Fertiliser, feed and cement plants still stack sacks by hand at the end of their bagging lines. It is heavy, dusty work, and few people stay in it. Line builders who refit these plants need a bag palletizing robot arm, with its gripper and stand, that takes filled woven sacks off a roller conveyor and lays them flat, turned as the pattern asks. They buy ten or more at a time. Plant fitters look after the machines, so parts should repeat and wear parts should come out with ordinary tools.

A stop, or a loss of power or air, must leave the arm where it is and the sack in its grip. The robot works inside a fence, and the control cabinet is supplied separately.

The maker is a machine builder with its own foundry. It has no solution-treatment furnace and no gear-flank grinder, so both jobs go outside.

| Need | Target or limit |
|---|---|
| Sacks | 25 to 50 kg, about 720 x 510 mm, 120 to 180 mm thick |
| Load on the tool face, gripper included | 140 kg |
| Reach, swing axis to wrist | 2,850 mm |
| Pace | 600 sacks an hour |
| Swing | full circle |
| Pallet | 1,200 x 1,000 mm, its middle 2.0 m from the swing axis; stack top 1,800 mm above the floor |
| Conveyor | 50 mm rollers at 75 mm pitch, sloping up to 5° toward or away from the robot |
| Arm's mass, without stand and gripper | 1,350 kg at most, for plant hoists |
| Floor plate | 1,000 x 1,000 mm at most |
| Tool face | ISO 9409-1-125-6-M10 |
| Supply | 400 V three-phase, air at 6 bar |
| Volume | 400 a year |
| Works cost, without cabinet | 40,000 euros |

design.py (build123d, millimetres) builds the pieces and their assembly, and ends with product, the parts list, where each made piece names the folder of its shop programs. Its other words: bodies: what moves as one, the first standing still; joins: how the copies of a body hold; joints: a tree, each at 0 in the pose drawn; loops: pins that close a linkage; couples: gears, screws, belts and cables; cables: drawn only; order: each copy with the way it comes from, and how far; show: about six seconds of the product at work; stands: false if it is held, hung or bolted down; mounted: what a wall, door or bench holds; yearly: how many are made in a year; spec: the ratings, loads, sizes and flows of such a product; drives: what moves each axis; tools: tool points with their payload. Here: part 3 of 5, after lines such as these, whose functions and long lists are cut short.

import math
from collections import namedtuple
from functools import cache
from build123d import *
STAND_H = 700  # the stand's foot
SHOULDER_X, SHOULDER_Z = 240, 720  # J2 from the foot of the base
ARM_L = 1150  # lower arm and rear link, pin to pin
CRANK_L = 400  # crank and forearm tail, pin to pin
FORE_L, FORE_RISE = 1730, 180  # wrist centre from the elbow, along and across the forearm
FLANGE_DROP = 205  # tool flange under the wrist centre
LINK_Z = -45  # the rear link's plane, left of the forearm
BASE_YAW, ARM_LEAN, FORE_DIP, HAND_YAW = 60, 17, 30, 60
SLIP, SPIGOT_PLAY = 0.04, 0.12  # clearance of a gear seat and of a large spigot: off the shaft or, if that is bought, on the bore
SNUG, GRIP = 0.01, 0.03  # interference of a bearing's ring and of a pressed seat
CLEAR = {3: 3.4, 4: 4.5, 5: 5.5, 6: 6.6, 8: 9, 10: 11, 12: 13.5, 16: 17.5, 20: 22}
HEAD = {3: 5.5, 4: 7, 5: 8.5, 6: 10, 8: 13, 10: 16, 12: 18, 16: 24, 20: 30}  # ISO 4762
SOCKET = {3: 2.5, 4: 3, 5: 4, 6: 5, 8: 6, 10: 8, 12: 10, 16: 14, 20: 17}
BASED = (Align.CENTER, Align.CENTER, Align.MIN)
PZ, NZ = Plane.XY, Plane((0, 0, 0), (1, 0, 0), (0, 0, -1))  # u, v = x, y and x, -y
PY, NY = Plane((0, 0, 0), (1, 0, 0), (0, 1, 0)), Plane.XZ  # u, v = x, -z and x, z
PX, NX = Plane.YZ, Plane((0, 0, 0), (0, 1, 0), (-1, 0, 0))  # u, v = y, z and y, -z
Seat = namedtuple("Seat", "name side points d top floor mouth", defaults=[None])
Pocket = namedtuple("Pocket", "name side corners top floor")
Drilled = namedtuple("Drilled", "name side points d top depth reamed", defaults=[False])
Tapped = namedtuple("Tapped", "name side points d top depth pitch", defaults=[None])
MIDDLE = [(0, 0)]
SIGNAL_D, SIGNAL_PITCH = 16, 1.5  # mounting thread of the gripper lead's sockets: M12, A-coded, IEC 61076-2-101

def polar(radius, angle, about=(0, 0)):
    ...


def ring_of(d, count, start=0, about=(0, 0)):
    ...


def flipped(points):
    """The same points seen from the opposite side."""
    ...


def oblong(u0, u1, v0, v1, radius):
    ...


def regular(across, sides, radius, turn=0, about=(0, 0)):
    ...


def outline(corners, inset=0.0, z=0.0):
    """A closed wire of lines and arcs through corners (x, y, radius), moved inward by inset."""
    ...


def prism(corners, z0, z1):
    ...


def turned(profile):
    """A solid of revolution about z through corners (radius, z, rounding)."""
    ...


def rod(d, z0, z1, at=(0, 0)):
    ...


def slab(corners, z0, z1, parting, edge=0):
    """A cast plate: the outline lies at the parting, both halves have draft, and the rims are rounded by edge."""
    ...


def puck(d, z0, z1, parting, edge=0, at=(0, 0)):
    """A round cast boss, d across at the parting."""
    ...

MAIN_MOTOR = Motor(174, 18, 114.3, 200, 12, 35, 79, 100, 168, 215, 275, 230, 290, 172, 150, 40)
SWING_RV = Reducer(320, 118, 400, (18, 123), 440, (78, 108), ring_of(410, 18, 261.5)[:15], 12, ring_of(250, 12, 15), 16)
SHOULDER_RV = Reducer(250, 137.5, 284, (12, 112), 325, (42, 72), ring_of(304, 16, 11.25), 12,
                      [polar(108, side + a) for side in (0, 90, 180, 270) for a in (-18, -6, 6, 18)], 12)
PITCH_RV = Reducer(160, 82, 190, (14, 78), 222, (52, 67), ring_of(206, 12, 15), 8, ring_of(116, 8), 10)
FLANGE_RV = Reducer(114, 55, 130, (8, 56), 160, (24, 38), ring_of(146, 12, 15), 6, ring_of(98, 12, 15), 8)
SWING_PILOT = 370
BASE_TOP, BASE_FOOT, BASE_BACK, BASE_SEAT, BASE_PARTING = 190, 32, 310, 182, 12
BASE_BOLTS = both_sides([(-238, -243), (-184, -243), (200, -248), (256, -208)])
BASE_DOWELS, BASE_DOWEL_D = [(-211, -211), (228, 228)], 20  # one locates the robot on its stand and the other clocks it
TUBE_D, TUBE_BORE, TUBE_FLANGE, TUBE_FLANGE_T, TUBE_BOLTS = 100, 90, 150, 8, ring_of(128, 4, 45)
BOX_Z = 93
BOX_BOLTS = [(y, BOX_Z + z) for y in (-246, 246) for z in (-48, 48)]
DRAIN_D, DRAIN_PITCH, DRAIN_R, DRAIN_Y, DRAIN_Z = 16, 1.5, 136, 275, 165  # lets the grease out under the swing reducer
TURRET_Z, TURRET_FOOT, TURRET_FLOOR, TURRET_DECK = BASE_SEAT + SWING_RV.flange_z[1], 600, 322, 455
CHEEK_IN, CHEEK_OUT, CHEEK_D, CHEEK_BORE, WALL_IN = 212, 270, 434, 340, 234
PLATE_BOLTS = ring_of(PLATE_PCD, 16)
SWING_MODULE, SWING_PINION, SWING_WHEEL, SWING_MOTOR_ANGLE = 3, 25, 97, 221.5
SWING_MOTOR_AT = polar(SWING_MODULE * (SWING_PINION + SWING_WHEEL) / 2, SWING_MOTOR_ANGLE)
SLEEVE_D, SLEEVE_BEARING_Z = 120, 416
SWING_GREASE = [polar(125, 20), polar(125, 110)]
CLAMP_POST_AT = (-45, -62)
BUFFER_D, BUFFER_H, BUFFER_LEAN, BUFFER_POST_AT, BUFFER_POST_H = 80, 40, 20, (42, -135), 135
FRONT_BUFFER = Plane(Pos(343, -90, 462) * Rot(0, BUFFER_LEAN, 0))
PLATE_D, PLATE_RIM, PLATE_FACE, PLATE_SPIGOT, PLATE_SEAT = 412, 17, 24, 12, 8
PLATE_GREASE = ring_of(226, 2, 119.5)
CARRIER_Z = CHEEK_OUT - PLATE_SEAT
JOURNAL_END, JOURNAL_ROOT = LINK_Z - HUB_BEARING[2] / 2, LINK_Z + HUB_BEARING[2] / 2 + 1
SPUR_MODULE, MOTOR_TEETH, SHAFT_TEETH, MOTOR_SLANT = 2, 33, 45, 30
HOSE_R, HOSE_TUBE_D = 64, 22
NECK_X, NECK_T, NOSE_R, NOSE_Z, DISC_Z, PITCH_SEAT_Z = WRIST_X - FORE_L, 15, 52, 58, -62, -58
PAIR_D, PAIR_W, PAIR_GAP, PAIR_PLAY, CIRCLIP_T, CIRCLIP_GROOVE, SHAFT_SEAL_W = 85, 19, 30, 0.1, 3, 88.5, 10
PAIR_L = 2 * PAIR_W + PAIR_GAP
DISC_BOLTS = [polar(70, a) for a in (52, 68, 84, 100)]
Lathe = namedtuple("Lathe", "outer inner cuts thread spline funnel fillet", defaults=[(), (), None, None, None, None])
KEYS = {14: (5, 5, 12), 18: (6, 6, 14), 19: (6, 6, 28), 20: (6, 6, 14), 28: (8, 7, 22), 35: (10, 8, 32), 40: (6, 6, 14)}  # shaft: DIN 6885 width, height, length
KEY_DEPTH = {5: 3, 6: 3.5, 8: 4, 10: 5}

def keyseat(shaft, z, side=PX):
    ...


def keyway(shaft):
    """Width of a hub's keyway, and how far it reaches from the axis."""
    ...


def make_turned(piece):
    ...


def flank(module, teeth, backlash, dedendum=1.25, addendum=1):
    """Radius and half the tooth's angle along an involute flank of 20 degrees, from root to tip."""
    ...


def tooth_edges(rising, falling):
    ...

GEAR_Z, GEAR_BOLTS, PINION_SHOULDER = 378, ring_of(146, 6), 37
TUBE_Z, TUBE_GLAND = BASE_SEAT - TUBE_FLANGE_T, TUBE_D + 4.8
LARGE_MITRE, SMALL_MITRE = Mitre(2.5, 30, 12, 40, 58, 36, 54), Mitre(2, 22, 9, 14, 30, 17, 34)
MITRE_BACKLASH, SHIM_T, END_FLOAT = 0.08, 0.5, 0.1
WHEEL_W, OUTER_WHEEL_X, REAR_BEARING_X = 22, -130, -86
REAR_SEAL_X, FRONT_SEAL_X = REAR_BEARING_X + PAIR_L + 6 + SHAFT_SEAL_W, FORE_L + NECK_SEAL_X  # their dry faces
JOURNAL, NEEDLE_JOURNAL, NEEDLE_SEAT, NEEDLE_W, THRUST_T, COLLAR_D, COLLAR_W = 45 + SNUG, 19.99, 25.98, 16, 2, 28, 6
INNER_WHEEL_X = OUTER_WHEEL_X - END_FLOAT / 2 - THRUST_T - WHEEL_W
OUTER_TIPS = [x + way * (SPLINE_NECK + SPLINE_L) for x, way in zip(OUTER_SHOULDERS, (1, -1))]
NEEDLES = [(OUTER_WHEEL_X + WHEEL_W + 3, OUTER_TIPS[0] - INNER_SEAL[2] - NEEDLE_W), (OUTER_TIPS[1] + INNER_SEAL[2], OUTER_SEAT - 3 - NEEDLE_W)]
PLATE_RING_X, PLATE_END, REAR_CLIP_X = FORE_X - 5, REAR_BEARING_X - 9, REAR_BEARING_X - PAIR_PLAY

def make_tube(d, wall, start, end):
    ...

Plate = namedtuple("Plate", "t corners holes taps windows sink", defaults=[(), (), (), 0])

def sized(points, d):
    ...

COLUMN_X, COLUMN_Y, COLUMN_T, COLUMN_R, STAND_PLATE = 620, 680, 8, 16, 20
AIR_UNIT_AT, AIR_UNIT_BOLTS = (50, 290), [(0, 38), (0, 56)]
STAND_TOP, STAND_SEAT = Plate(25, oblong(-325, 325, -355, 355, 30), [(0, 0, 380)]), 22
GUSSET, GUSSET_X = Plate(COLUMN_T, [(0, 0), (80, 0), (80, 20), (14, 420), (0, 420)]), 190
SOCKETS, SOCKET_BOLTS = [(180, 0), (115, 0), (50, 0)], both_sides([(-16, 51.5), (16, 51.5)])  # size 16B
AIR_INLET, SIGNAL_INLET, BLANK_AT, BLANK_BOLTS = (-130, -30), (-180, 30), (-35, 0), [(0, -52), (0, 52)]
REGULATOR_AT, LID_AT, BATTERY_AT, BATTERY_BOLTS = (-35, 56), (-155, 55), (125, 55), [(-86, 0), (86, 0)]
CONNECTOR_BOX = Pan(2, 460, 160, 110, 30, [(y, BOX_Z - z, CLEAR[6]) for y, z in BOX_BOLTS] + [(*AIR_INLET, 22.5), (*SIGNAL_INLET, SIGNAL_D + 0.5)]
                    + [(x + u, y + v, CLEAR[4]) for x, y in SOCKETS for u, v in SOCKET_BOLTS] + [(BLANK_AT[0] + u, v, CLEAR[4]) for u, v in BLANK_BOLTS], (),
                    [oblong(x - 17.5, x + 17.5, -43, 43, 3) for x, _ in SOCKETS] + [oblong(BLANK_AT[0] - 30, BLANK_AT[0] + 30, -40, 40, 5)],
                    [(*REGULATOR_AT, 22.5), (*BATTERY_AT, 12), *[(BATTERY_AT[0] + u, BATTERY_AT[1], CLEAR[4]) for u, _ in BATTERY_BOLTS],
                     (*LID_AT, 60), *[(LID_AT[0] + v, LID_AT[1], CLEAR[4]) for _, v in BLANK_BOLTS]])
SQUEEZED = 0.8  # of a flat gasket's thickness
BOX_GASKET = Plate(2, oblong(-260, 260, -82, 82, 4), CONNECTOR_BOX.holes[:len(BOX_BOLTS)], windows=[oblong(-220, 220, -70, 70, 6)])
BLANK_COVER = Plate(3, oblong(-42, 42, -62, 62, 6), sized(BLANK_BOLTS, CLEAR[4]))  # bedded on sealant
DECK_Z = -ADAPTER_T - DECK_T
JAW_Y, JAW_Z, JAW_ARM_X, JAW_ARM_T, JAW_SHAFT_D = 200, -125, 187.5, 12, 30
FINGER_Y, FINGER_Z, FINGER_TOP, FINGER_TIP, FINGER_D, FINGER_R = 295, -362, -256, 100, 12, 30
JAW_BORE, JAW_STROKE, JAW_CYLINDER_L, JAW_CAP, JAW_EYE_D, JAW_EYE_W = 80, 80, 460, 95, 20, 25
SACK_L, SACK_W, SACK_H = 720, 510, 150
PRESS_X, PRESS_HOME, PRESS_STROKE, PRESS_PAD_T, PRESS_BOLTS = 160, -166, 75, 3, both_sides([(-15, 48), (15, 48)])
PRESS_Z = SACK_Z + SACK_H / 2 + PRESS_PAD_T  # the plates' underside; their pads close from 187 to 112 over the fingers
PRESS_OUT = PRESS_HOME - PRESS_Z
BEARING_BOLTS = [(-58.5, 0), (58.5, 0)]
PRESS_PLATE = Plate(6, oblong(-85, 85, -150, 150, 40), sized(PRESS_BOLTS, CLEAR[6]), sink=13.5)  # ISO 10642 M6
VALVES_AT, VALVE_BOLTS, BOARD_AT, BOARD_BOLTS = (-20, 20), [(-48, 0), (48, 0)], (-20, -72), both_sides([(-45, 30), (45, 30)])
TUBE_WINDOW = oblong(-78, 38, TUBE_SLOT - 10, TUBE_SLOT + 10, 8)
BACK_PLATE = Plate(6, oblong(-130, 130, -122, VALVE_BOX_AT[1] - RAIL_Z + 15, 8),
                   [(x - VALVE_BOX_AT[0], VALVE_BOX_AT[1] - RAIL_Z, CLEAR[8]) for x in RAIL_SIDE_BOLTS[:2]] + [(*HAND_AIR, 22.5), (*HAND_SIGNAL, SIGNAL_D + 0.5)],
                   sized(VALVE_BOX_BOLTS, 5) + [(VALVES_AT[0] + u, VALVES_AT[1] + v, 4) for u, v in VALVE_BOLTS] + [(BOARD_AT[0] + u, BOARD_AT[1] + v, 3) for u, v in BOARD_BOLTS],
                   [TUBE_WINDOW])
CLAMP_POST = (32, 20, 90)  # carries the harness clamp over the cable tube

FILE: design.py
def make_finger():
    with BuildPart() as finger:
        with BuildLine(Plane.YZ) as path:
            FilletPolyline((FINGER_Y, FINGER_TOP), (FINGER_Y, FINGER_Z), (FINGER_TIP, FINGER_Z), radius=FINGER_R)
        with BuildSketch(Plane((0, FINGER_Y, FINGER_TOP))):
            Circle(FINGER_D / 2)
        sweep(path=path.line)
    return finger.part


# ---------------------------------------------------------------- red encoder caps, moulded: z from the back of the brake
CAP_WALL, CAP_GASKET_T = 3, 1
CAP_FILLET, BOSS_FILLET = CAP_WALL / 2, 0.8  # inside corners between walls, and at the roots of the screw bosses
# The swing motor's fan stands on a red shroud, which four steel standoffs carry over the cap. It blows through a gap of 11 down the sides of brake and stator.
SHROUD_AF, SHROUD_H, SHROUD_STANDOFF, FAN_BORE = 200, 96, 75, 138


def cap_screws(motor):
    return ring_of(motor.cap_bolts, 4 if motor.square > 150 else 2)


@cache
def cap_outside(motor):
    band, top = motor.band - motor.brake, motor.cap - motor.brake
    with BuildPart() as outside:
        add(slab(regular(motor.cap_af, 8, 14), 0, band, 0, 6))
        add(puck(motor.cap_bolts - 22, band - 5, top, band - 5, 6))
        fillet(outside.edges(Select.NEW), CAP_FILLET)
    return outside.part


@cache
def cap_inside(motor):
    band, top = motor.band - motor.brake, motor.cap - motor.brake
    with BuildPart() as inside:
        add(slab(regular(motor.cap_af - 2 * CAP_WALL, 8, 11), 0, band - CAP_WALL, 0, 3))
        add(puck(motor.cap_bolts - 22 - 2 * CAP_WALL, band - 8, top - CAP_WALL, band - 8, 3))
        fillet(inside.edges(Select.NEW), CAP_FILLET + CAP_WALL)
        with Locations(*cap_screws(motor)):
            Cone(4.9, 4.9 + band * 0.01, band, align=BASED, mode=Mode.SUBTRACT)  # screw bosses
        fillet(inside.edges(Select.NEW).filter_by_position(Axis.Z, 1, band), BOSS_FILLET)
        with Locations(*cap_screws(motor)):
            Cone(2.75 + band * 0.01, 2.75, band, align=BASED)
    return inside.part


def make_cap(motor):
    with BuildPart() as cap:
        add(cap_outside(motor))
        add(cap_inside(motor), mode=Mode.SUBTRACT)
    return cap.part


def cap_gasket(motor):
    return Plate(CAP_GASKET_T, regular(motor.cap_af, 8, 14), sized(cap_screws(motor), CLEAR[5]) + [(0, 0, motor.cap_bolts - 30)])


def shroud_flutes(grown):
    return [puck(24 + 2 * grown, 30 - grown, SHROUD_H + 5, SHROUD_H + 5, 4 + grown, at) for at in ring_of(SHROUD_AF + 8, 4, 45)]


@cache
def shroud_outside():
    with BuildPart() as outside:
        add(slab(regular(SHROUD_AF, 8, 14), 0, SHROUD_H, 0, 6))
        add(shroud_flutes(0), mode=Mode.SUBTRACT)
        fillet(outside.edges(Select.NEW), CAP_FILLET + CAP_WALL)
    return outside.part


@cache
def shroud_inside():
    roof = SHROUD_H - CAP_WALL
    with BuildPart() as inside:
        add(slab(regular(SHROUD_AF - 2 * CAP_WALL, 8, 11), 0, roof, 0, 3))
        add(shroud_flutes(CAP_WALL), mode=Mode.SUBTRACT)
        fillet(inside.edges(Select.NEW), CAP_FILLET)
        add([puck(d, roof, SHROUD_H, roof, 0, (x, y)) for x, y, d in [(0, 0, FAN_BORE), *sized(cap_screws(MAIN_MOTOR), CLEAR[5] + 0.2)]])
    return inside.part


def make_shroud():
    with BuildPart() as shroud:
        add(shroud_outside())
        add(shroud_inside(), mode=Mode.SUBTRACT)
    return shroud.part


# ---------------------------------------------------------------- bought parts, to their catalogue sizes
NUTS = {4: (7, 3.2), 12: (18, 10.8), 16: (19, 4), 22: (27, 5)}  # across flats, height
STANDOFF_STUD, STANDOFF_HOLE = {3: 6, 5: 25}, {3: 7, 5: 12}
RUN = 0.2  # gap between the parts of a unit that turn in each other


def hexagon(across, z0, z1):
    return prism(regular(across, 6, 0, 30), z0, z1)


def make_ring(bore, outside, width):
    return make_tube(outside, (outside - bore) / 2, 0, width)


def make_shim(shim):
    return make_ring(shim.bore + 0.1, shim.outside - 0.1, shim.t)


def make_round(profile):
    with BuildPart() as part:
        with BuildSketch(Plane.XZ):
            add(Face(outline(profile)))
        revolve(axis=Axis.Z)
    return part.part


def make_screw(d, length):
    with BuildPart() as screw:
        add(turned([(0, -length), (0.45 * d, -length), (d / 2, 0.05 * d - length), (d / 2, 0), (HEAD[d] / 2, 0), (HEAD[d] / 2, 0.9 * d), (HEAD[d] / 2 - 0.1 * d, d), (0, d)]))
        add(hexagon(SOCKET[d], 0.45 * d, d), mode=Mode.SUBTRACT)
    return screw.part


def make_sunk_screw():
    with BuildPart() as screw:
        add(turned([(0, -16), (3, -16), (3, -3.72), (6.72, 0), (0, 0)]))
        add(hexagon(4, -2.5, 0), mode=Mode.SUBTRACT)
    return screw.part


def make_set_screw(d, length):
    with BuildPart() as screw:
        add(turned([(0, -length), (0.4 * d, -length), (d / 2, 0.1 * d - length), (d / 2, 0), (0, 0)]))
        add(hexagon(d / 2, -0.4 * length, 0), mode=Mode.SUBTRACT)
    return screw.part


def make_dowel(d, length):
    return make_turned(Lathe([(d, 0, length)], funnel=(d, d / 10)))


def make_shoulder_screw():
    with BuildPart() as screw:
        add(turned([(0, -22), (8, -22), (8, 0), (9.98, 0), (9.98, JAW_EYE_W), (15, JAW_EYE_W), (15, JAW_EYE_W + 14), (0, JAW_EYE_W + 14)]))
        add(hexagon(10, JAW_EYE_W + 7, JAW_EYE_W + 14), mode=Mode.SUBTRACT)
    return screw.part


def make_nut(d):
    with BuildPart() as nut:
        add(hexagon(NUTS[d][0], 0, NUTS[d][1]))
        Hole(d / 2)
    return nut.part


def make_lock_nut(lock):
    with BuildPart() as nut:
        add(make_ring(lock.d, lock.outside, lock.width))
        with PolarLocations(lock.outside / 2, 4):
            Box(2 * lock.depth, lock.slot, 3 * lock.width, mode=Mode.SUBTRACT)
    return nut.part


def make_tab_washer(lock):
    """Its inner tab lies in the pin's slot, and one outer tab is bent up into the nut's."""
    root, width = lock.outside / 2 - lock.depth + 0.2, lock.slot - 0.4
    with BuildPart() as washer:
        add(make_ring(lock.d + 0.1, lock.ring, lock.washer))
        with PolarLocations((lock.ring + lock.tabs) / 4 - 0.5, 12, 360 / 13, 360 * 12 / 13):
            Box((lock.tabs - lock.ring) / 2 + 1, width, lock.washer, align=BASED)
        add(prism(oblong(lock.d / 2 - lock.depth, root + lock.washer, -width / 2, width / 2, 0), 0, lock.washer))
        add(prism(oblong(root, root + lock.washer, -width / 2, width / 2, 0), 0, lock.washer + 4))
    return washer.part


def make_circlip():
    with BuildPart() as clip:
        with BuildSketch():
            Circle(CIRCLIP_GROOVE / 2)
            with Locations((1.5, 0)):
                Circle(CIRCLIP_GROOVE / 2 - 5.7, mode=Mode.SUBTRACT)
            with Locations(*[polar(38, a) for a in (-18, 18)]):
                Circle(4.5)
                Circle(1.75, mode=Mode.SUBTRACT)
            with Locations((PAIR_D / 2, 0)):
                Rectangle(30, 15, mode=Mode.SUBTRACT)
        extrude(amount=CIRCLIP_T)
    return clip.part


def make_standoff(d, across, length):
    with BuildPart() as standoff:
        add([hexagon(across, 0, length), rod(d, -STANDOFF_STUD[d], 0)])
        add(rod(d, length - STANDOFF_HOLE[d], length), mode=Mode.SUBTRACT)
    return standoff.part


def make_key(width, height, length):
    with BuildPart() as key:
        with BuildSketch(Plane.YZ):
            SlotOverall(length, width, rotation=90)
        extrude(amount=height)
    return key.part


def make_inner_ring(bore, outside, width):
    race = bore + 0.32 * (outside - bore)
    with BuildPart() as ring:
        add(make_ring(bore, race, width))
        with Locations((0, 0, width / 2)):
            Torus(race / 2, 0.14 * (outside - bore))
    return ring.part


def make_outer_ring(bore, outside, width):
    race = bore + 0.32 * (outside - bore)
    with BuildPart() as ring:
        add(make_ring(race + RUN, outside, width))
        with Locations((0, 0, width / 2)):
            Torus(race / 2, 0.14 * (outside - bore) + RUN / 2, mode=Mode.SUBTRACT)
    return ring.part


def make_spherical_ring(bore, outside, width, inner):
    """A spherical roller bearing's outer ring, or its inner ring with rollers, cage and seals as one body"""
    race = (bore + 0.76 * (outside - bore)) / 2
    with BuildPart() as ring:
        add(make_ring(bore, outside, width))
        with Locations((0, 0, width / 2)):
            Sphere(race - RUN / 2 * inner, mode=Mode.INTERSECT if inner else Mode.SUBTRACT)
    return ring.part


def make_cup(size):
    race = [(0.04 + (z - size.apex) * math.tan(math.radians(size.race)), z) for z in (size.cup, 0)]
    return make_round([(size.outside / 2, 0, size.cup_r), (size.outside / 2, size.cup), *race])


def make_cone(size):
    taper, lean = math.radians(size.race - size.lean), math.radians(size.lean)
    nose, low, high = [size.width - share * size.cone for share in (1, 0.87, 0.19)]
    r_low, r_high = [(z - size.apex) * math.tan(lean - taper) + 0.05 for z in (low, high)]
    cage, flare, rib = (size.bore + size.outside) / 4 + 0.2 * size.roller, 0.41 * size.cone * math.tan(lean), 0.12 * size.roller
    with BuildPart() as cone:
        with Locations((0, 0, (low + high) / 2)):
            Cone(cage - flare, cage + flare, 0.82 * size.cone)
            Cone(cage - flare - rib, cage + flare - rib, 0.82 * size.cone, mode=Mode.SUBTRACT)
        with PolarLocations(0, size.count), Locations(Pos(0, 0, size.apex) * Rot(0, size.lean, 0) * Pos(0, 0, size.reach)):
            Cone(*[(size.reach + end * size.cone) * math.tan(taper) for end in (-0.34, 0.34)], 0.68 * size.cone)
        add(turned([(size.bore / 2, nose), (r_low + rib, nose), (r_low + rib, low), (r_low, low), (r_high, high), (r_high + 3 * rib, high),
                    (r_high + 3 * rib, size.width), (size.bore / 2, size.width, size.cone_r)]))
    return cone.part


def make_seal(shaft, outside, width, oversize=0):
    r, rim = shaft / 2, (outside + oversize) / 2
    case, lip = rim - min(2, 0.3 * (rim - r)), r + min(3, 0.4 * (rim - r))
    return make_round([(r + 1, 0), (rim, 0), (rim, width), (case, width), (case, 2), (lip, 2), (lip, width - 1), (r, width - 1), (r, width - 3)])


def make_o_ring(seat, cord):
    with BuildPart() as ring:
        Torus(seat / 2 - 0.4 * cord, cord / 2)
    return ring.part


def o_ring_groove(seat, cord, z):
    return turned(oblong(seat / 2 - 0.8 * cord, seat / 2 + 1, z - 0.67 * cord, z + 0.67 * cord, 0))


def face_groove(seat, cord, at=(0, 0)):
    return Pos(*at) * turned(oblong(seat / 2 - 1.07 * cord, seat / 2 + 0.27 * cord, -1, 0.8 * cord, 0))

def make_mitre(gear):
    """A straight mitre gear, its apex at the origin."""
    cone = gear.module * gear.teeth / 2 * math.sqrt(2)
    side, toe = flank(gear.module, gear.teeth * math.sqrt(2), MITRE_BACKLASH / 2), 1 - gear.face / cone
    heel = lambda r, angle: Vector(polar(r, angle)[0], polar(r, angle)[1] * math.sqrt(2), 2 * cone - polar(r, angle)[0]) / math.sqrt(2)
    side = [(side[0][0] - 0.6, side[0][1]), *side[-3:]]
    root = heel(cone - 1.25 * gear.module, 0)
    ends = []
    for size in (0.99, toe * 1.01):
        rising, falling = [heel(r, -half) * size for r, half in side], [heel(r, half) * size for r, half in side[::-1]]
        ends.append(Wire([*tooth_edges(rising, falling), Edge.make_line(falling[-1], rising[0])]))
    tooth = Solid.make_loft(ends, ruled=True)
    with BuildPart() as mitre:
        add(turned([(gear.bore / 2, gear.front), (root.X * toe - 1.5, gear.front), (root.X * toe, root.Z * toe), (root.X, root.Z), (root.X - 4, root.Z + 4),
                    (gear.hub / 2, root.Z + 4), (gear.hub / 2, gear.back), (gear.bore / 2, gear.back)]))
        with PolarLocations(0, gear.teeth):
            add(tooth)
        width, reach = keyway(gear.bore)
        Box(reach, width, 200, align=(Align.MIN, Align.CENTER, Align.CENTER), mode=Mode.SUBTRACT)
    return mitre.part


# Servo motors: the flange on z = 0, the shaft down, the sockets toward +x
def motor_sizes(motor):
    """Journal, bearing outside, bearing width, shoulder of the shaft, its end screw, length of the pilot."""
    return (40, 80, 18, PINION_SHOULDER, 12, 8) if motor is MAIN_MOTOR else (25, 52, 15, 16, 6, 5.5)


def socket_heights(motor):
    return motor.stator - 40, (motor.stator + motor.brake) / 2


def make_stator(motor):
    journal, seat, width, _, _, pilot = motor_sizes(motor)
    with BuildPart() as stator:
        add(prism(regular(motor.square, 4, 18), 0, motor.flange))
        add(prism(regular(motor.square - 2, 8, 6), motor.flange, motor.stator))
        add(rod(motor.pilot - SLIP, -pilot, 0))
        add(PX * rod(motor.plug, 0, motor.square / 2 + 14, (0, socket_heights(motor)[0])))
        add(o_ring_groove(motor.pilot, 2, -pilot / 2 - 0.3), mode=Mode.SUBTRACT)
        add(turned([(0, -pilot), (journal / 2 + RUN, -pilot), (journal / 2 + RUN, 2), (seat / 2, 2), (seat / 2, 2 + width), (motor.rotor / 2 + 20, 2 + width),
                    (motor.rotor / 2 + 20, 34), (motor.rotor / 2 + 0.8, 34), (motor.rotor / 2 + 0.8, motor.stator - width - 4), (seat / 2, motor.stator - width - 4),
                    (seat / 2, motor.stator), (0, motor.stator)]), mode=Mode.SUBTRACT)
        for at in ring_of(motor.bolts, 4, 45):
            add(rod(CLEAR[motor.screw], 0, motor.flange, at), mode=Mode.SUBTRACT)
            add(rod(motor.square / 4 - 6, motor.flange, motor.stator, at), mode=Mode.SUBTRACT)  # flute
    return stator.part


def make_rotor(motor):
    journal, _, width, shoulder, screw, _ = motor_sizes(motor)
    end = -motor.shaft_l + 0.5
    return make_turned(Lathe([(motor.shaft - 0.02, end, -shoulder), (journal, -shoulder, 2 + width), (journal + 6, 2 + width, 36), (motor.rotor, 36, motor.stator - width - 8),
                              (journal + 6, motor.stator - width - 8, motor.stator - width - 1), (journal, motor.stator - width - 1, motor.brake - 8), (12, motor.brake - 8, motor.brake + 20)],
                             cuts=[keyseat(motor.shaft, -(shoulder + motor.shaft_l) / 2), Tapped("end screw", NZ, MIDDLE, screw, -end, 2.5 * screw)]))


def make_brake(motor):
    with BuildPart() as brake:
        add(prism(regular(motor.square - 2, 8, 12), motor.stator, motor.brake))
        add(PX * rod(16, 0, motor.square / 2 + 14, (0, socket_heights(motor)[1])))
        add(rod(motor_sizes(motor)[0] + 2 * RUN, motor.stator, motor.brake), mode=Mode.SUBTRACT)
        add([rod(5, motor.brake - 16, motor.brake, at) for at in cap_screws(motor)], mode=Mode.SUBTRACT)
    return brake.part


def make_encoder(motor):
    r = motor.cap_bolts / 2 - 19
    return make_round([(6 + RUN, motor.brake), (r, motor.brake), (r, motor.encoder, 4), (0, motor.encoder), (0, motor.brake + 22), (6 + RUN, motor.brake + 22)])


def make_plug(thread, cable):
    r = thread / 2
    return make_round([(r, 0), (r + 4, 0), (r + 4, 16, 1), (r + 1, 16), (r + 1, 32), (cable / 2 + 3, 40), (cable / 2 + 3, 48), (0, 48), (0, 10), (r, 10)])


FAN_H, FAN_SCREW_SEAT, FAN_LEAD_Z = 38, 33, 19
FAN_Z = MAIN_MOTOR.band + SQUEEZED * CAP_GASKET_T + SHROUD_STANDOFF + CAP_WALL


def make_fan():
    with BuildPart() as fan:
        add(turned([(FAN_BORE / 2, 0), (86, 0), (86, 6), (82, 8), (82, FAN_H - 8), (86, FAN_H - 6), (86, FAN_H), (FAN_BORE / 2, FAN_H)]))
        add([turned(oblong(r, r + 2, FAN_H - 2, FAN_H, 0)) for r in range(22, 66, 7)] + [rod(36, 8, FAN_H)])
        with Locations((0, 0, FAN_H - 2.5)), PolarLocations(0, 2, 45, 180):
            Box(FAN_BORE + 8, 3, 3)
        with Locations((0, 0, 18)), PolarLocations(40, 5):
            Box(50, 28, 1.5, rotation=(35, 0, 0))
        add(NY * rod(12, 80, 94, (0, FAN_LEAD_Z)))  # cord grip
        for at in cap_screws(MAIN_MOTOR):
            add([rod(CLEAR[5], 0, FAN_H, at), rod(10, FAN_SCREW_SEAT, FAN_H, at)], mode=Mode.SUBTRACT)
    return fan.part


# Cycloidal reducers: the carrier's face on z = 0. The case runs on the carrier in the unit's own angular contact bearings.
# O-rings in the carriers' faces: seat, cord, place. Every O-ring is squeezed by a fifth.
SWING_FACE_RINGS, PITCH_FACE_RINGS = [(300, 3, (0, 0)), (12, 2, (0, DRAIN_R))], [(98, 3, (0, 0))]
SHOULDER_FACE_RINGS = [(FLANGE_RV.body, 3, (0, 0)), *[(12, 2, at) for at in flipped(PLATE_GREASE)]]
PITCH_COVER_RING = PITCH_RV.flange_z[1] + 5


def seal_of(unit):
    """Diameter and height of the O-ring on the case's spigot."""
    return (SWING_PILOT, 116) if unit is SWING_RV else (unit.body, unit.flange_z[0] - 8 if unit is PITCH_RV else unit.flange_z[1] + 8)


def make_case(unit):
    (z0, z1), (f0, f1), (spigot, ring_z) = unit.body_z, unit.flange_z, seal_of(unit)
    with BuildPart() as case:
        add(make_turned(Lathe([(unit.body - SLIP, z0, f0), (unit.flange, f0, f1), (spigot - SLIP, f1, z1)], [(unit.carrier + RUN, z0, z1)])))
        add(o_ring_groove(spigot, 3, ring_z), mode=Mode.SUBTRACT)
        if unit is PITCH_RV:
            add(o_ring_groove(spigot, 3, PITCH_COVER_RING), mode=Mode.SUBTRACT)
        hole = unit.case_screw if unit is SWING_RV else CLEAR[unit.case_screw]
        add([rod(hole, f0 + 3 * (unit is SWING_RV), f1, at) for at in unit.case_bolts], mode=Mode.SUBTRACT)
    return case.part


def carrier(unit, bores, cuts):
    return Lathe([(unit.carrier - SLIP, 0, unit.length)], bores, cuts)


def make_carrier(piece, rings):
    with BuildPart() as part:
        add(make_turned(piece))
        add([face_groove(*ring) for ring in rings], mode=Mode.SUBTRACT)
    return part.part


def sunk(unit, seat):
    return [Seat("counterbores", PZ, unit.carrier_bolts, HEAD[unit.carrier_screw] + 2, unit.length, seat), Drilled("screws", PZ, unit.carrier_bolts, CLEAR[unit.carrier_screw], seat, seat)]


SWING_CARRIER = carrier(SWING_RV, [(146, 0, 8), (TUBE_GLAND, 8, 14), (TUBE_D + 0.4, 14, 20), (TUBE_D + 4, 20, 88), (SLEEVE_D + RUN, 88, SWING_RV.length)],
                        [*sunk(SWING_RV, 102), Drilled("grease way", NZ, [(0, -DRAIN_R)], 6, 0, SWING_RV.length)])
SHOULDER_CARRIER = carrier(SHOULDER_RV, [(52 + RUN, 0, 60), (34 + RUN, 60, SHOULDER_RV.length)],
                           [Tapped("screws", NZ, SHOULDER_RV.carrier_bolts, 12, 0, 22), Drilled("grease ports", NZ, PLATE_GREASE, 6, 0, SHOULDER_RV.length)])
PITCH_CARRIER = carrier(PITCH_RV, [(45 + RUN, 0, PITCH_RV.length)], [*sunk(PITCH_RV, 67), Tapped("disc screws", NZ, DISC_BOLTS, 8, 0, 15),
                                                                     Drilled("grease ways", NZ, ring_of(66, 2), 8, 0, PITCH_RV.length)])
FLANGE_CARRIER = carrier(FLANGE_RV, [(0, 0, 14), (20 + RUN, 14, FLANGE_RV.length)], [Tapped("screws", NZ, FLANGE_RV.carrier_bolts, 8, 0, 19)])
SWING_INPUT = Lathe([(SLEEVE_D, BASE_SEAT + 90, GEAR_Z - 12), (172, GEAR_Z - 12, GEAR_Z), (SLEEVE_D - SLIP, GEAR_Z, SLEEVE_BEARING_Z), (SLEEVE_D + 2 * SNUG, SLEEVE_BEARING_Z, SLEEVE_BEARING_Z + 16)],
                    [(TUBE_D + 4, BASE_SEAT + 90, SLEEVE_BEARING_Z + 16)], [Drilled("gear screws", PZ, GEAR_BOLTS, 8, GEAR_Z, 13)])
SHOULDER_INPUT = Lathe([(34, -157, -89), (52, -89, -PINION_SHOULDER)], [(20, -157, -140), (13, -140, -MAIN_MOTOR.shaft_l), (MAIN_MOTOR.shaft, -MAIN_MOTOR.shaft_l, -PINION_SHOULDER)],
                       [Pocket("keyway", PZ, oblong(0, keyway(MAIN_MOTOR.shaft)[1], -5, 5, 0), -PINION_SHOULDER, -MAIN_MOTOR.shaft_l)])
PITCH_INPUT = Lathe([(40 + GRIP, LARGE_MITRE.front, LARGE_MITRE.back + SHIM_T), (45, LARGE_MITRE.back + SHIM_T, PITCH_RV.length - PITCH_SEAT_Z)],
                    cuts=[keyseat(40, (LARGE_MITRE.front + LARGE_MITRE.back) / 2)])
FLANGE_INPUT = Lathe([(14 + GRIP, SMALL_MITRE.front, SMALL_MITRE.back + SHIM_T), (20, SMALL_MITRE.back + SHIM_T, 76)], cuts=[keyseat(14, (SMALL_MITRE.front + SMALL_MITRE.back) / 2)])


def make_nipple():
    with BuildPart() as nipple:
        add([rod(10, -6, 0), hexagon(13, 0, 5), turned([(0, 5), (3.5, 5), (2.4, 9), (3.3, 11), (2, 14), (0, 14)])])
    return nipple.part


def make_screw_plug(d, length, collar):
    with BuildPart() as plug:
        add([rod(d, -length, 0), rod(collar, 0, 3)])
        add(hexagon(d / 2, -2, 3), mode=Mode.SUBTRACT)
    return plug.part


def make_bulkhead(bore):
    with BuildPart() as fitting:
        add([rod(22, -13, 0), hexagon(27, 0, 7), puck(21, 7, 22, 7, 3)])
        Hole(bore / 2)
    return fitting.part


SIGNAL_BACK, SIGNAL_FLANGE, SIGNAL_MOUTH, SIGNAL_END = 12, 4, 14, 58  # from the panel: the socket's back, its flange and its mouth, and the plug's end


def make_signal_socket(pins):
    with BuildPart() as socket:
        add([rod(SIGNAL_D, -SIGNAL_BACK, 0), hexagon(20, 0, SIGNAL_FLANGE), rod(12 if pins else 16, SIGNAL_FLANGE, SIGNAL_MOUTH)])
        add(rod(9 if pins else 12, SIGNAL_FLANGE + 1, SIGNAL_MOUTH), mode=Mode.SUBTRACT)
    return socket.part


def make_signal_plug(pins):
    tip = SIGNAL_FLANGE + 2
    nose = [(0, tip), (6, tip), (6, SIGNAL_MOUTH), (10, SIGNAL_MOUTH)] if pins else [(0, SIGNAL_MOUTH), (6, SIGNAL_MOUTH), (6, tip), (10, tip)]
    return make_round([*nose, (10, 24, 1), (9, 24), (9, SIGNAL_END - 14), (7, SIGNAL_END - 10), (7, SIGNAL_END), (0, SIGNAL_END)])


def make_socket():
    with BuildPart() as socket:
        add([prism(oblong(-21.5, 21.5, -56.5, 56.5, 4), 0, 4), prism(oblong(-21, 21, -46.5, 46.5, 5), 4, 29), prism(oblong(-17, 17, -42, 42, 3), -10, 0)])
        add(prism(oblong(-17, 17, -42, 42, 3), 14, 29), mode=Mode.SUBTRACT)
        with Locations((0, 0, 10)), GridLocations(46, 56, 2, 2):  # latches
            Box(5, 8, 8, align=BASED)
            Box(2, 16, 34, align=BASED)
        add([rod(CLEAR[4], 0, 4, at) for at in SOCKET_BOLTS], mode=Mode.SUBTRACT)
    return socket.part


def make_hood():
    with BuildPart() as hood:
        add([prism(oblong(-16.9, 16.9, -41.9, 41.9, 3), 15, 29), slab(oblong(-21.5, 21.5, -46.5, 46.5, 9), 29, 96, 29, 6), hexagon(33, 96, 104), puck(31, 104, 124, 104, 4)])
    return hood.part


def make_battery_case():
    with BuildPart() as case:
        add([prism(oblong(-94, 94, -38, 38, 6), 0, 3), slab(oblong(-77, 77, -38, 38, 8), 3, 47, 3, 3)])
        add([rod(CLEAR[4], 0, 3, at) for at in BATTERY_BOLTS], mode=Mode.SUBTRACT)
    return case.part


REGULATOR = [(0, -13), (11, -13), (11, 0), (34, 0), (34, 14, 3), (25, 18), (25, 40, 4), (14, 42), (14, 50), (19, 50), (19, 74, 4), (0, 74)]
BUFFER = [(0, -18), (6, -18), (6, 0), (BUFFER_D / 2, 0), (BUFFER_D / 2 - 1, BUFFER_H, 5), (0, BUFFER_H)]


AIR_PORT_X, AIR_PORT_Z, AIR_THREAD, AIR_NIPPLE, AIR_VALVE_L = 76, 42, (16.66, 1.337), 10, 40  # G3/8


def make_air_unit():
    """Filter, regulator and oiler on a wall bracket: y up, z away from the wall."""
    with BuildPart() as unit:
        add([prism(oblong(-45, 45, -20, 68, 5), 0, 3), prism(oblong(-AIR_PORT_X, AIR_PORT_X, -24, 24, 6), 3, 76), rod(42, 76, 96, (-38, 0))])
        for x, top in ((-38, 96), (38, 56)):
            add(PY * (Pos(x, -42) * turned([(0, -176), (6, -176), (6, -160), (30, -156, 20), (30, 0), (19, 0), (19, top, 4), (0, top)])))
        add([rod(CLEAR[8], 0, 3, at) for at in AIR_UNIT_BOLTS], mode=Mode.SUBTRACT)
        add([PX * rod(AIR_THREAD[0], x, x + AIR_NIPPLE + 2, (0, AIR_PORT_Z)) for x in (-AIR_PORT_X, AIR_PORT_X - AIR_NIPPLE - 2)], mode=Mode.SUBTRACT)
    return unit.part


def make_air_valve(by_hand):
    """A 3/2 valve that screws into a port of the service unit, with a knob and hasp or with a coil"""
    with BuildPart() as valve:
        add([rod(AIR_THREAD[0], -AIR_NIPPLE, 0), prism(oblong(-20, 20, -24, 24, 4), 0, AIR_VALVE_L), NY * rod(16, 24, 52, (0, AIR_VALVE_L / 2))])
        if by_hand:
            add([NY * rod(32, -44, -24, (0, AIR_VALVE_L / 2)), prism(oblong(-15, 15, 40, 60, 3), AIR_VALVE_L / 2 - 4, AIR_VALVE_L / 2 + 4)])
            add(rod(8, 0, AIR_VALVE_L, (0, 52)), mode=Mode.SUBTRACT)
        else:
            add(prism(oblong(-15, 15, 20, 60, 3), AIR_VALVE_L / 2 - 11, AIR_VALVE_L / 2 + 11))
    return valve.part


def make_valve_block():
    with BuildPart() as block:
        add([prism(oblong(-55, 55, -12, 12, 4), 0, 4), prism(oblong(-42, 42, -40, 40, 3), 0, 40)] + [prism(oblong(x - 14, x + 14, -38, 38, 3), 40, 56) for x in (-17, 17)])
        add([prism(oblong(x - 10, x + 10, -50, 50, 2), 42, 54) for x in (-17, 17)])  # a coil at each end
        add([rod(CLEAR[4], 0, 4, at) for at in VALVE_BOLTS], mode=Mode.SUBTRACT)
    return block.part


def make_grommet():
    with BuildPart() as grommet:
        for inset, z, height in ((-4, -2, 2), (0, 0, BACK_PLATE.t), (-4, BACK_PLATE.t, 2)):
            extrude(Face(outline(TUBE_WINDOW, inset, z), [outline(TUBE_WINDOW, 3, z)]), height, dir=(0, 0, 1))
    return grommet.part


CLAMP_RISE = 26


def make_harness_clamp():
    with BuildPart() as clamp:
        add([prism(oblong(-9, 9, -10, 40, 3), 0, 3), PX * rod(2 * CLAMP_RISE - 2, -8, 8, (36, CLAMP_RISE))])
        add([PX * rod(2 * CLAMP_RISE - 8, -9, 9, (36, CLAMP_RISE)), rod(CLEAR[6], 0, 3)], mode=Mode.SUBTRACT)
    return clamp.part


HARNESS_DROP = 96


def make_stud_clamp():
    with BuildPart() as clamp:
        add([rod(8, -8, 0), hexagon(13, 0, HARNESS_DROP - 22), PX * rod(48, -10, 10, (0, HARNESS_DROP))])
        add(PX * rod(39, -11, 11, (0, HARNESS_DROP)), mode=Mode.SUBTRACT)
    return clamp.part


def make_earth_lug():
    with BuildPart() as lug:
        add([rod(18, 0, 1.5), prism(oblong(7.2, 8.4, -3, 3, 0), 0, 16), rod(9, 14, 28, (11.6, 0))])
        add([rod(8.4, 0, 2), rod(6, 16, 28, (11.6, 0))], mode=Mode.SUBTRACT)
    return lug.part


def make_flange_housing():
    with BuildPart() as housing:
        add([prism([(-84, 0, 13), (0, -48, 40), (84, 0, 13), (0, 48, 40)], 0, 13), puck(76, 13, 32, 13, 3)])
        add([rod(39.8 + RUN, 0, 32), *[rod(11.5, 0, 13, at) for at in BEARING_BOLTS]], mode=Mode.SUBTRACT)
    return housing.part


GRUB_SCREWS = [Rot(0, 0, a) * PX.location * Pos(0, 37, JAW_SHAFT_D / 2 + 6) for a in (30, 150)]


def make_flange_ring():
    with BuildPart() as ring:
        add(make_tube(39.8, 4.9, 4, 42))
        add([at * rod(6, -7, 1) for at in GRUB_SCREWS], mode=Mode.SUBTRACT)
    return ring.part


# Jaw cylinder: its rear eye at the origin, the rod along x
def make_jaw_barrel():
    half = JAW_EYE_W / 2 - 0.1
    with BuildPart() as barrel:
        add([prism(oblong(-20, 52, -20, 20, 19), -half, half), PX * prism(regular(JAW_CAP - 5, 4, 14), 69, 131 + JAW_STROKE)])
        add([PX * prism(regular(JAW_CAP, 4, 6), x, x + 34) for x in (36, 130 + JAW_STROKE)])
        add([rod(JAW_EYE_D, -half, half), PX * rod(JAW_BORE, 86, 111 + JAW_STROKE), PX * rod(25.1, 111 + JAW_STROKE, 164 + JAW_STROKE)], mode=Mode.SUBTRACT)
    return barrel.part


def make_jaw_rod():
    half = JAW_EYE_W / 2 - 0.1
    with BuildPart() as piston:
        add([PX * rod(JAW_BORE - 0.1, 86 + JAW_STROKE, 111 + JAW_STROKE), PX * rod(25, 111 + JAW_STROKE, JAW_CYLINDER_L - 50),
             PX * hexagon(30, JAW_CYLINDER_L - 66, JAW_CYLINDER_L - 30), prism(oblong(JAW_CYLINDER_L - 38, JAW_CYLINDER_L + 25, -25, 25, 24), -half, half)])
        add(rod(JAW_EYE_D, -half, half, (JAW_CYLINDER_L, 0)), mode=Mode.SUBTRACT)
    return piston.part


# Press cylinder with two guide rods: its back on z = 0
PRESS_FOOT, PRESS_BARREL = PRESS_Z + PRESS_PLATE.t - DECK_Z, PRESS_STROKE + 38


def make_press_barrel():
    with BuildPart() as barrel:
        add(prism(oblong(-24, 24, -58, 58, 4), -PRESS_BARREL, 0))
        add([rod(32, -22 - PRESS_STROKE, -10), rod(16.1, -PRESS_BARREL, -70), *[rod(16.1, -PRESS_BARREL, -2, (0, y)) for y in (-32, 32)],
             *[rod(6, -16, 0, at) for at in PRESS_BOLTS]], mode=Mode.SUBTRACT)
    return barrel.part


def make_press_rod():
    with BuildPart() as piston:
        add([prism(oblong(-22, 22, -56, 56, 4), PRESS_FOOT, PRESS_FOOT + 12), rod(16, PRESS_FOOT + 1, -20 - PRESS_OUT), rod(31.9, -22 - PRESS_OUT, -10 - PRESS_OUT),
             *[rod(16, PRESS_FOOT + 1, -4 - PRESS_OUT, (0, y)) for y in (-32, 32)]])
        add([rod(6, PRESS_FOOT, PRESS_FOOT + 12, at) for at in PRESS_BOLTS], mode=Mode.SUBTRACT)
    return piston.part


def make_sack():
    ends = [(0.5, 0.06, 1), (0.47, 0.42, 0.985), (0.42, 0.74, 0.985), (0.35, 0.94, 0.995), (0.28, 1, 1)]
    with BuildPart() as sack:
        for x, high, wide in [(-x, h, w) for x, h, w in ends] + ends[::-1]:
            with BuildSketch(Plane.YZ.offset(x * SACK_L)):
                RectangleRounded(wide * SACK_W, high * SACK_H, 0.48 * high * SACK_H)
        loft(ruled=True)
    return sack.part


# ---------------------------------------------------------------- where each link stands
AT_STAND = Rot(0, 0, BASE_YAW)
AT_TURRET = Pos(0, 0, STAND_H)
AT_BASE = AT_TURRET * AT_STAND
AT_SHOULDER = AT_TURRET * Pos(SHOULDER_X, 0, SHOULDER_Z) * Rot(90, 0, 0)
AT_ARM = AT_SHOULDER * Rot(0, 0, 90 + ARM_LEAN)
AT_CRANK = AT_SHOULDER * Rot(0, 0, -FORE_DIP)
AT_LINK = AT_CRANK * Pos(-CRANK_L, 0, LINK_Z) * Rot(0, 0, 90 + ARM_LEAN + FORE_DIP)
AT_ELBOW = AT_ARM * Pos(ARM_L, 0) * Rot(0, 0, -90 - ARM_LEAN - FORE_DIP)
AT_FORE = AT_ELBOW * Pos(0, FORE_RISE)
AT_WRIST = AT_FORE * Pos(FORE_L, 0)
AT_TILT = AT_WRIST * Rot(0, 0, FORE_DIP)
AT_HAND = AT_TILT * Pos(0, -FLANGE_DROP) * Rot(-90, 0, 0) * Rot(0, 0, HAND_YAW)
OVER = Rot(180, 0, 0)

# ---------------------------------------------------------------- copies, joins and order of assembly
PLACES, BODIES, JOINS = {}, {}, []
UP, DOWN, AHEAD, BACK, ACROSS = (0, 0, 1), (0, 0, -1), (1, 0, 0), (-1, 0, 0), (0, 1, 0)


def spot(frame, *xyz):
    return [round(c, 4) for c in (frame * Pos(*xyz or (0, 0, 0))).position]


def heading(frame, way=UP):
    return [round(c, 7) for c in ((frame * Pos(*way)).position - frame.position).normalized()]


def put(piece, body, *places, join=None, to=None):
    """Places copies of a piece on a body, and gives their names."""
    copies = [f"{piece}-{len(PLACES.get(piece, ())) + k + 1}" for k in range(len(places))]
    PLACES.setdefault(piece, []).extend(places)
    BODIES.setdefault(body, []).extend(copies)
    JOINS.extend([copy, other, join] for copy in copies for other in to or ())
    return copies


def step(copies, frame=None, way=UP, travel=60):
    return {"put": copies, **({"from": heading(frame, way), "travel": travel} if frame else {})}


def group(name, steps, frame, way, travel):
    return [{"group": name, "steps": steps}, step(["@" + name], frame, way, travel)]


def screws(d, length, body, frame, points, z=0):
    """Class 12.9, fitted with a medium thread locker that also seals."""
    return step(put(f"Screw M{d}x{length}", body, *[frame * Pos(u, v, z) for u, v in points]), frame, UP, length + 2)


def from_the_side(piece, travel, body, frame, points, z):
    """Copies that come in from the side, along a tube."""
    return [{"put": put(piece, body, frame * Pos(u, v, z)),
             "path": [[round(c * run, 3) for c in heading(frame, way)] for way, run in ((UP, travel), ((u, v, 0), 160))]} for u, v in points]


def flange_screws(d, length, body, frame, points, z):
    return from_the_side(f"Screw M{d}x{length}", length + 14, body, frame, points, z)


def grease(body, frame, points, z):
    return step([copy for piece, at in zip(("Grease nipple", "Vent plug"), points) if at for copy in put(piece, body, frame * Pos(*at, z))], frame, UP, 12)


def key_in(shaft, body, frame, z):
    width, height, length = KEYS[shaft]
    return step(put(f"Key {width}x{height}x{length}", body, frame * Pos(shaft / 2 - KEY_DEPTH[width], 0, z)), frame, AHEAD, 12)


def o_ring(piece, body, place):
    """A ring that is sprung into its groove."""
    return {"put": put(piece, body, place), "in_place": "opened"}


def face_rings(pieces, body, frame, rings):
    return [o_ring(piece, body, frame * Pos(*at, 0.4 * cord)) for piece, (_, cord, at) in zip(pieces, rings)]


def nuts_behind(frame, points, wall):
    return step(put("Nut M4", "base", *[frame * Pos(u, v, -wall) * OVER for u, v in points]), frame, DOWN, 8)


def ball_bearing(size, place, body, turning, shaft):
    """The inner ring is pressed on its shaft; the outer ring slides into an H7 seat."""
    return put(f"Bearing {size} outer", body, place) + put(f"Bearing {size} inner", turning, place, join="press", to=shaft)


def meshing(wheel_angle, wheel_teeth, teeth, toward):
    """The angle at which a gear meshes with the wheel that lies in the direction toward."""
    return toward - (wheel_angle - toward - 180 - 180 / wheel_teeth) * wheel_teeth / teeth


def mitre_mate(frame, axis, gear):
    own, axis = Plane(frame), Vector(axis)
    turn = math.degrees(math.atan2(axis.cross(own.x_dir).dot(own.z_dir), axis.dot(own.x_dir)))
    return Plane(own.origin, own.z_dir, axis).location * Rot(0, 0, 180 / gear.teeth - turn)


def servo(axis, motor, body, at, at_rotor, pinion, fan=False):
    """A motor with its pinion, screws, cap and plugs."""
    size, rotor = "Main" if motor is MAIN_MOTOR else "Wrist", f"{axis} rotor"
    _, _, width, shoulder, _, pilot = motor_sizes(motor)
    unit = [copy for part in ("stator", "brake", "encoder") for copy in put(f"{size} motor {part}", body, at)] + put(f"{size} motor rotor", rotor, at_rotor)
    for z in (2, motor.stator - width - 1):
        unit += put(f"{size} motor bearing outer", body, at * Pos(0, 0, z)) + put(f"{size} motor bearing inner", rotor, at * Pos(0, 0, z))
    steps = [step(unit), o_ring(f"{size} motor O ring", body, at * Pos(0, 0, -pilot / 2 - 0.3)), key_in(motor.shaft, rotor, at_rotor, -(shoulder + motor.shaft_l) / 2), *pinion]
    plugs = [put(piece, body, at * PX.location * Pos(0, z, motor.square / 2 + 4))[0] for piece, z in zip((f"{size} power plug", "Encoder plug"), socket_heights(motor))]
    cap, bolts = at * Pos(0, 0, SQUEEZED * CAP_GASKET_T), cap_screws(motor)
    steps = [*group(f"{axis} motor", steps, at, UP, 190 if motor is MAIN_MOTOR else 80),
             screws(motor.screw, 35 if motor is MAIN_MOTOR else 25, body, at, ring_of(motor.bolts, 4, 45), motor.flange),
             step(put(f"{size} cap gasket", body, at * Pos(0, 0, motor.brake)), at, UP, 70), step(put(f"{size} encoder cap", body, cap * Pos(0, 0, motor.brake)), at, UP, 70)]
    if fan:
        steps += [step(put("Fan standoff", body, *[cap * Pos(u, v, motor.band) for u, v in bolts]), at, UP, 90),
                  step(put("Fan shroud", body, at * Pos(0, 0, FAN_Z - SHROUD_H)), at, UP, 100),
                  step(put("Motor fan", body, at * Pos(0, 0, FAN_Z)), at, UP, 30), screws(5, 45, body, at, bolts, FAN_Z + FAN_SCREW_SEAT)]
    else:
        steps.append(screws(5, 25 if motor is MAIN_MOTOR else 45, body, cap, bolts, motor.band))
    return [*steps, step(plugs, at, AHEAD, 14)]


def stand_steps():
    foot = put("Stand foot", "base", AT_STAND)
    rear, front = [AT_STAND * Pos(0, 0, STAND_PLATE) * Rot(0, 0, a) for a in (90, -90)]
    halves = put("Column half", "base", rear, front, join="weld", to=foot)
    gussets = [put("Gusset", "base", AT_STAND * Pos(x, side * COLUMN_Y / 2, STAND_PLATE) * Rot(0, 0, side * 90) * Rot(90, 0, 0) * Pos(0, 0, -COLUMN_T / 2),
                   join="weld", to=foot + [half])[0] for x, half in zip((-GUSSET_X, GUSSET_X), halves) for side in (-1, 1)]
    JOINS.append([*halves, "weld"])
    air = [step(put("Air service unit", "base", AT_AIR_UNIT)), step(put("Lockout valve", "base", AT_LOCKOUT), AT_LOCKOUT), step(put("Dump valve", "base", AT_DUMP), AT_DUMP)]
    return [step(foot), *[step([half], AT_STAND) for half in halves], step(gussets, AT_STAND, UP, 700),
            step(put("Stand top", "base", AT_BASE * Pos(0, 0, -STAND_SEAT), join="weld", to=halves), AT_STAND),
            step(put("Base dowel", "base", *[AT_BASE * Pos(*at, -STAND_SEAT) for at in BASE_DOWELS], join="press", to=["Stand top-1"]), AT_STAND),
            *group("air supply", air, AT_AIR_UNIT, UP, 60), screws(8, 12, "base", AT_AIR_UNIT, AIR_UNIT_BOLTS, 3)]


def bulkheads(body, frame, air, signal, wall=None):
    """The air fitting and the signal lead's socket and plug: an inlet in a wall, or an outlet in a tapped hole. The live half of each pair has no pins."""
    socket, plug = ("Signal inlet", "Signal coupling") if wall else ("Signal outlet", "Signal plug")
    steps = [step(put("Air bulkhead", body, frame * Pos(*air)) + put(socket, body, frame * Pos(*signal)), frame, UP, 16)]
    if wall:
        steps.append(step(put("Bulkhead nut", body, frame * Pos(*air, -wall) * OVER) + put("Socket nut", body, frame * Pos(*signal, -wall) * OVER), frame, DOWN, 14))
    return [*steps, step(put(plug, body, frame * Pos(*signal)), frame, UP, 12)]


def base_steps():
    face, top, t = AT_BOX * Pos(0, 0, CONNECTOR_BOX.depth), AT_BOX * NY.location * Pos(0, 0, CONNECTOR_BOX.width / 2), CONNECTOR_BOX.t
    box = [step(put("Connector box", "base", AT_BOX)), *bulkheads("base", face, AIR_INLET, SIGNAL_INLET, t),
           step(put("Air regulator", "base", top * Pos(*REGULATOR_AT)), top), step(put("Bulkhead nut", "base", top * Pos(*REGULATOR_AT, -t) * OVER), top, DOWN, 14),
           step(put("Battery case", "base", top * Pos(*BATTERY_AT)), top), screws(4, 10, "base", top * Pos(*BATTERY_AT), BATTERY_BOLTS, 3),
           nuts_behind(top * Pos(*BATTERY_AT), BATTERY_BOLTS, t)]
    for at in (face * Pos(*BLANK_AT), top * Pos(*LID_AT) * Rot(0, 0, 90)):
        box += [step(put("Blank cover", "base", at), at), screws(4, 10, "base", at, BLANK_BOLTS, BLANK_COVER.t), nuts_behind(at, BLANK_BOLTS, t)]
    for at in SOCKETS:
        box += [step(put("Robot socket", "base", face * Pos(*at)) + put("Robot plug", "base", face * Pos(*at)), face), screws(4, 10, "base", face * Pos(*at), SOCKET_BOLTS, 4),
                nuts_behind(face * Pos(*at), SOCKET_BOLTS, t)]
    return [step(put("Base", "base", AT_BASE), AT_BASE), step(put("Washer M20", "base", *[AT_BASE * Pos(*at, BASE_FOOT) for at in BASE_BOLTS]), AT_BASE),
            screws(20, 55, "base", AT_BASE, BASE_BOLTS, BASE_FOOT + 3),
            step(put("Earth lug", "base", AT_EARTH), AT_EARTH), screws(8, 12, "base", AT_EARTH, MIDDLE, 1.5),
            step(put("Drain plug", "base", AT_BASE * PY.location * Pos(0, -DRAIN_Z, DRAIN_Y)), AT_BASE, ACROSS, 16),
            step(put("Box gasket", "base", AT_BOX * Pos(0, 0, -SQUEEZED * BOX_GASKET.t)), AT_BOX),
            *group("connector box", box, AT_BOX, UP, 60), screws(6, 16, "base", AT_BOX, [(y, BOX_Z - z) for y, z in BOX_BOLTS], t)]

def swing_steps():
    case = AT_TURRET * Pos(0, 0, BASE_SEAT)
    rotor = AT_TURRET * Pos(*SWING_MOTOR_AT, TURRET_DECK) * Rot(0, 0, meshing(0, SWING_WHEEL, SWING_PINION, SWING_MOTOR_ANGLE - 180))
    end = rotor * Pos(0, 0, -MAIN_MOTOR.shaft_l - 1)
    post = AT_TURRET * Pos(*CLAMP_POST_AT, TURRET_DECK) * Pos(7, 0, CLAMP_POST[2] / 2)
    clamp = post * Plane((CLAMP_POST[0] / 2, 0, 35), DOWN, AHEAD).location
    front, rear = AT_TURRET * FRONT_BUFFER.location, AT_TURRET * Pos(*BUFFER_POST_AT, TURRET_DECK)
    sleeve, turret = put("Swing reducer input", "centre gear", AT_TURRET), put("Turret", "turret", AT_TURRET)
    return [step(put("Cable tube", "base", AT_BASE * Pos(0, 0, TUBE_Z)), AT_BASE), screws(6, 16, "base", AT_BASE, TUBE_BOLTS, BASE_SEAT),
            o_ring("Tube O ring", "base", case * Pos(0, 0, 12)), *face_rings(["Swing face O ring", "Port O ring"], "base", AT_BASE * Pos(0, 0, BASE_SEAT), SWING_FACE_RINGS),
            step(put("Swing reducer carrier", "base", AT_BASE * Pos(0, 0, BASE_SEAT)) + put("Swing reducer case", "turret", case) + sleeve, AT_BASE, UP, 300),
            screws(16, 130, "base", AT_BASE, SWING_RV.carrier_bolts, BASE_SEAT + 102), o_ring("Swing O ring", "turret", case * Pos(0, 0, seal_of(SWING_RV)[1])),
            step(put("Centre gear", "centre gear", AT_TURRET * Pos(0, 0, GEAR_Z)), AT_TURRET, UP, 100), screws(8, 30, "centre gear", AT_TURRET, GEAR_BOLTS, GEAR_Z + 19),
            step(ball_bearing(61824, AT_TURRET * Pos(0, 0, SLEEVE_BEARING_Z), "turret", "centre gear", sleeve), AT_TURRET),
            step(turret, AT_TURRET, UP, 200), screws(12, 55, "turret", AT_TURRET, SWING_RV.case_bolts, TURRET_FLOOR),
            step(put("Tube seal", "turret", AT_TURRET * Pos(0, 0, TURRET_DECK) * OVER, join="press", to=turret), AT_TURRET, UP, 30),
            grease("turret", AT_TURRET, SWING_GREASE, 432), step(put("Arm buffer", "turret", front), front, UP, 22),
            step(put("Set screw M16x40", "turret", rear * Pos(0, 0, 18)), rear, UP, 26), step(put("Buffer post", "turret", rear), rear, UP, 22),
            step(put("Arm buffer", "turret", rear * Pos(0, 0, BUFFER_POST_H)), rear, UP, 22),
            step(put("Clamp post", "turret", post), post), screws(8, 100, "turret", AT_TURRET, [CLAMP_POST_AT], TURRET_DECK + CLAMP_POST[2]),
            step(put("Hose clamp", "turret", clamp), clamp), screws(6, 12, "turret", clamp, MIDDLE, 3),
            *servo("J1", MAIN_MOTOR, "turret", AT_MOTOR["J1"], rotor, [step(put("Swing pinion", "J1 rotor", end), end, DOWN),
                   step(put("End washer M12", "J1 rotor", end * OVER), end, DOWN), screws(12, 30, "J1 rotor", end * OVER, MIDDLE, 8)], fan=True)]


def hub_steps():
    """Lower arm and crank, joined by their bearing on the bench and hung between the cheeks together."""
    crank, bearing = put("Crank", "crank", AT_CRANK), AT_SHOULDER * Pos(0, 0, JOURNAL_END)
    rings = put("Hub bearing outer", "crank", bearing, join="press", to=crank) + put("Hub bearing inner", "lower arm", bearing)
    return group("lower arm and crank", [step(crank), step(rings, bearing, UP, 120), step(put("Lower arm", "lower arm", AT_ARM), bearing, UP, 200)], AT_TURRET, UP, 1300)


def shoulder_steps(axis, body, link, side):
    """The reducer of lower arm or crank, with its motor plate and motor."""
    plate, case, motor = AT_SHOULDER * side * Pos(0, 0, CHEEK_OUT), link * side * Pos(0, 0, CARRIER_Z) * OVER, AT_MOTOR[axis]
    reducer = [step(put("Shoulder reducer carrier", "turret", plate * Pos(0, 0, -PLATE_SEAT) * OVER) + put("Shoulder reducer case", body, case)),
               o_ring("Shoulder O ring", body, case * Pos(0, 0, seal_of(SHOULDER_RV)[1])),
               *face_rings(["Flange O ring", "Port O ring", "Port O ring"], "turret", plate * Pos(0, 0, -PLATE_SEAT) * OVER, SHOULDER_FACE_RINGS)]
    return [*group(f"{axis} reducer", reducer, plate, UP, 160),
            screws(12, 50, body, link * side, SHOULDER_RV.case_bolts, CARRIER_Z - SHOULDER_RV.flange_z[0]),
            step(put("Motor plate", "turret", plate), plate), screws(12, 40, "turret", plate, PLATE_BOLTS, PLATE_RIM),
            screws(12, 50, "turret", plate, SHOULDER_RV.carrier_bolts, PLATE_FACE), grease("turret", plate, PLATE_GREASE, PLATE_FACE),
            *servo(axis, MAIN_MOTOR, "turret", motor, motor, [step(put("Shoulder reducer input", f"{axis} rotor", motor), motor, DOWN),
                                                              screws(12, 80, f"{axis} rotor", motor * OVER, MIDDLE, 140)])]


def shaft_end_steps(end, pair, needles, tip):
    """One end of both drive shafts, the inner in the outer, with their bearings. tip: the outer one's dry face."""
    shaft = AT_SHAFTS
    outer = put(f"Outer shaft {end} end", "outer shaft", shaft)
    steps = [step(outer)]
    for needle, x, way in zip(needles, (pair, pair + PAIR_L - PAIR_W), (DOWN, UP)):
        steps += [step(put("Needle bearing", "outer shaft", shaft * Pos(0, 0, needle), join="press", to=outer), shaft, way),
                  step(ball_bearing(6209, shaft * Pos(0, 0, x), "forearm", "outer shaft", outer), shaft, way, 100)]
    inner = [step(put(f"Inner shaft {end} end", "inner shaft", shaft)), step(put("Inner shaft shim", "inner shaft", tip * Pos(0, 0, END_FLOAT / 2 + THRUST_T)), tip, DOWN, 210),
             step(put("Thrust washer", "inner shaft", tip * Pos(0, 0, END_FLOAT / 2)), tip, DOWN, 210)]
    return [*steps, step(put("Inner shaft seal", "outer shaft", tip * OVER, join="press", to=outer), tip), *group(f"inner {end} end", inner, tip, UP, 210)]


def elbow_drive_steps(housing):
    """The bearing plate with the shafts' rear ends and their gears, built on the bench."""
    shaft, plate = AT_SHAFTS, put("Bearing plate", "forearm", AT_SHAFTS)
    steps = [step(plate), step(put("Hose tube", "forearm", shaft * Pos(*polar(HOSE_R, MOTOR_SLANT)), join="press", to=plate), shaft, UP, 240),
             *group("rear shaft ends", shaft_end_steps("rear", REAR_BEARING_X, NEEDLES[0], shaft * Pos(0, 0, OUTER_TIPS[0])), shaft, DOWN, 200),
             o_ring("Circlip", "forearm", shaft * Pos(0, 0, REAR_CLIP_X - CIRCLIP_T)), o_ring("Bearing plate O ring", "forearm", shaft * Pos(0, 0, PLATE_RING_X)),
             step(put("Drive shaft seal", "forearm", shaft * Pos(0, 0, REAR_SEAL_X) * OVER, join="press", to=plate), shaft, UP, 120)]
    JOINS.append(["Hose tube-1", *housing, "glue"])
    for which, d, x in (("Outer", 40, OUTER_WHEEL_X), ("Inner", 18, INNER_WHEEL_X)):
        body = f"{which.lower()} shaft"
        if which == "Inner":
            steps.append(step(put("Thrust washer", body, shaft * Pos(0, 0, x + WHEEL_W)), shaft, DOWN))
        steps += [key_in(d, body, shaft, x + WHEEL_W / 2), step(put(f"{which} shaft gear", body, shaft * Pos(0, 0, x), join="press", to=[f"{which} shaft rear end-1"]), shaft, DOWN)]
    return steps
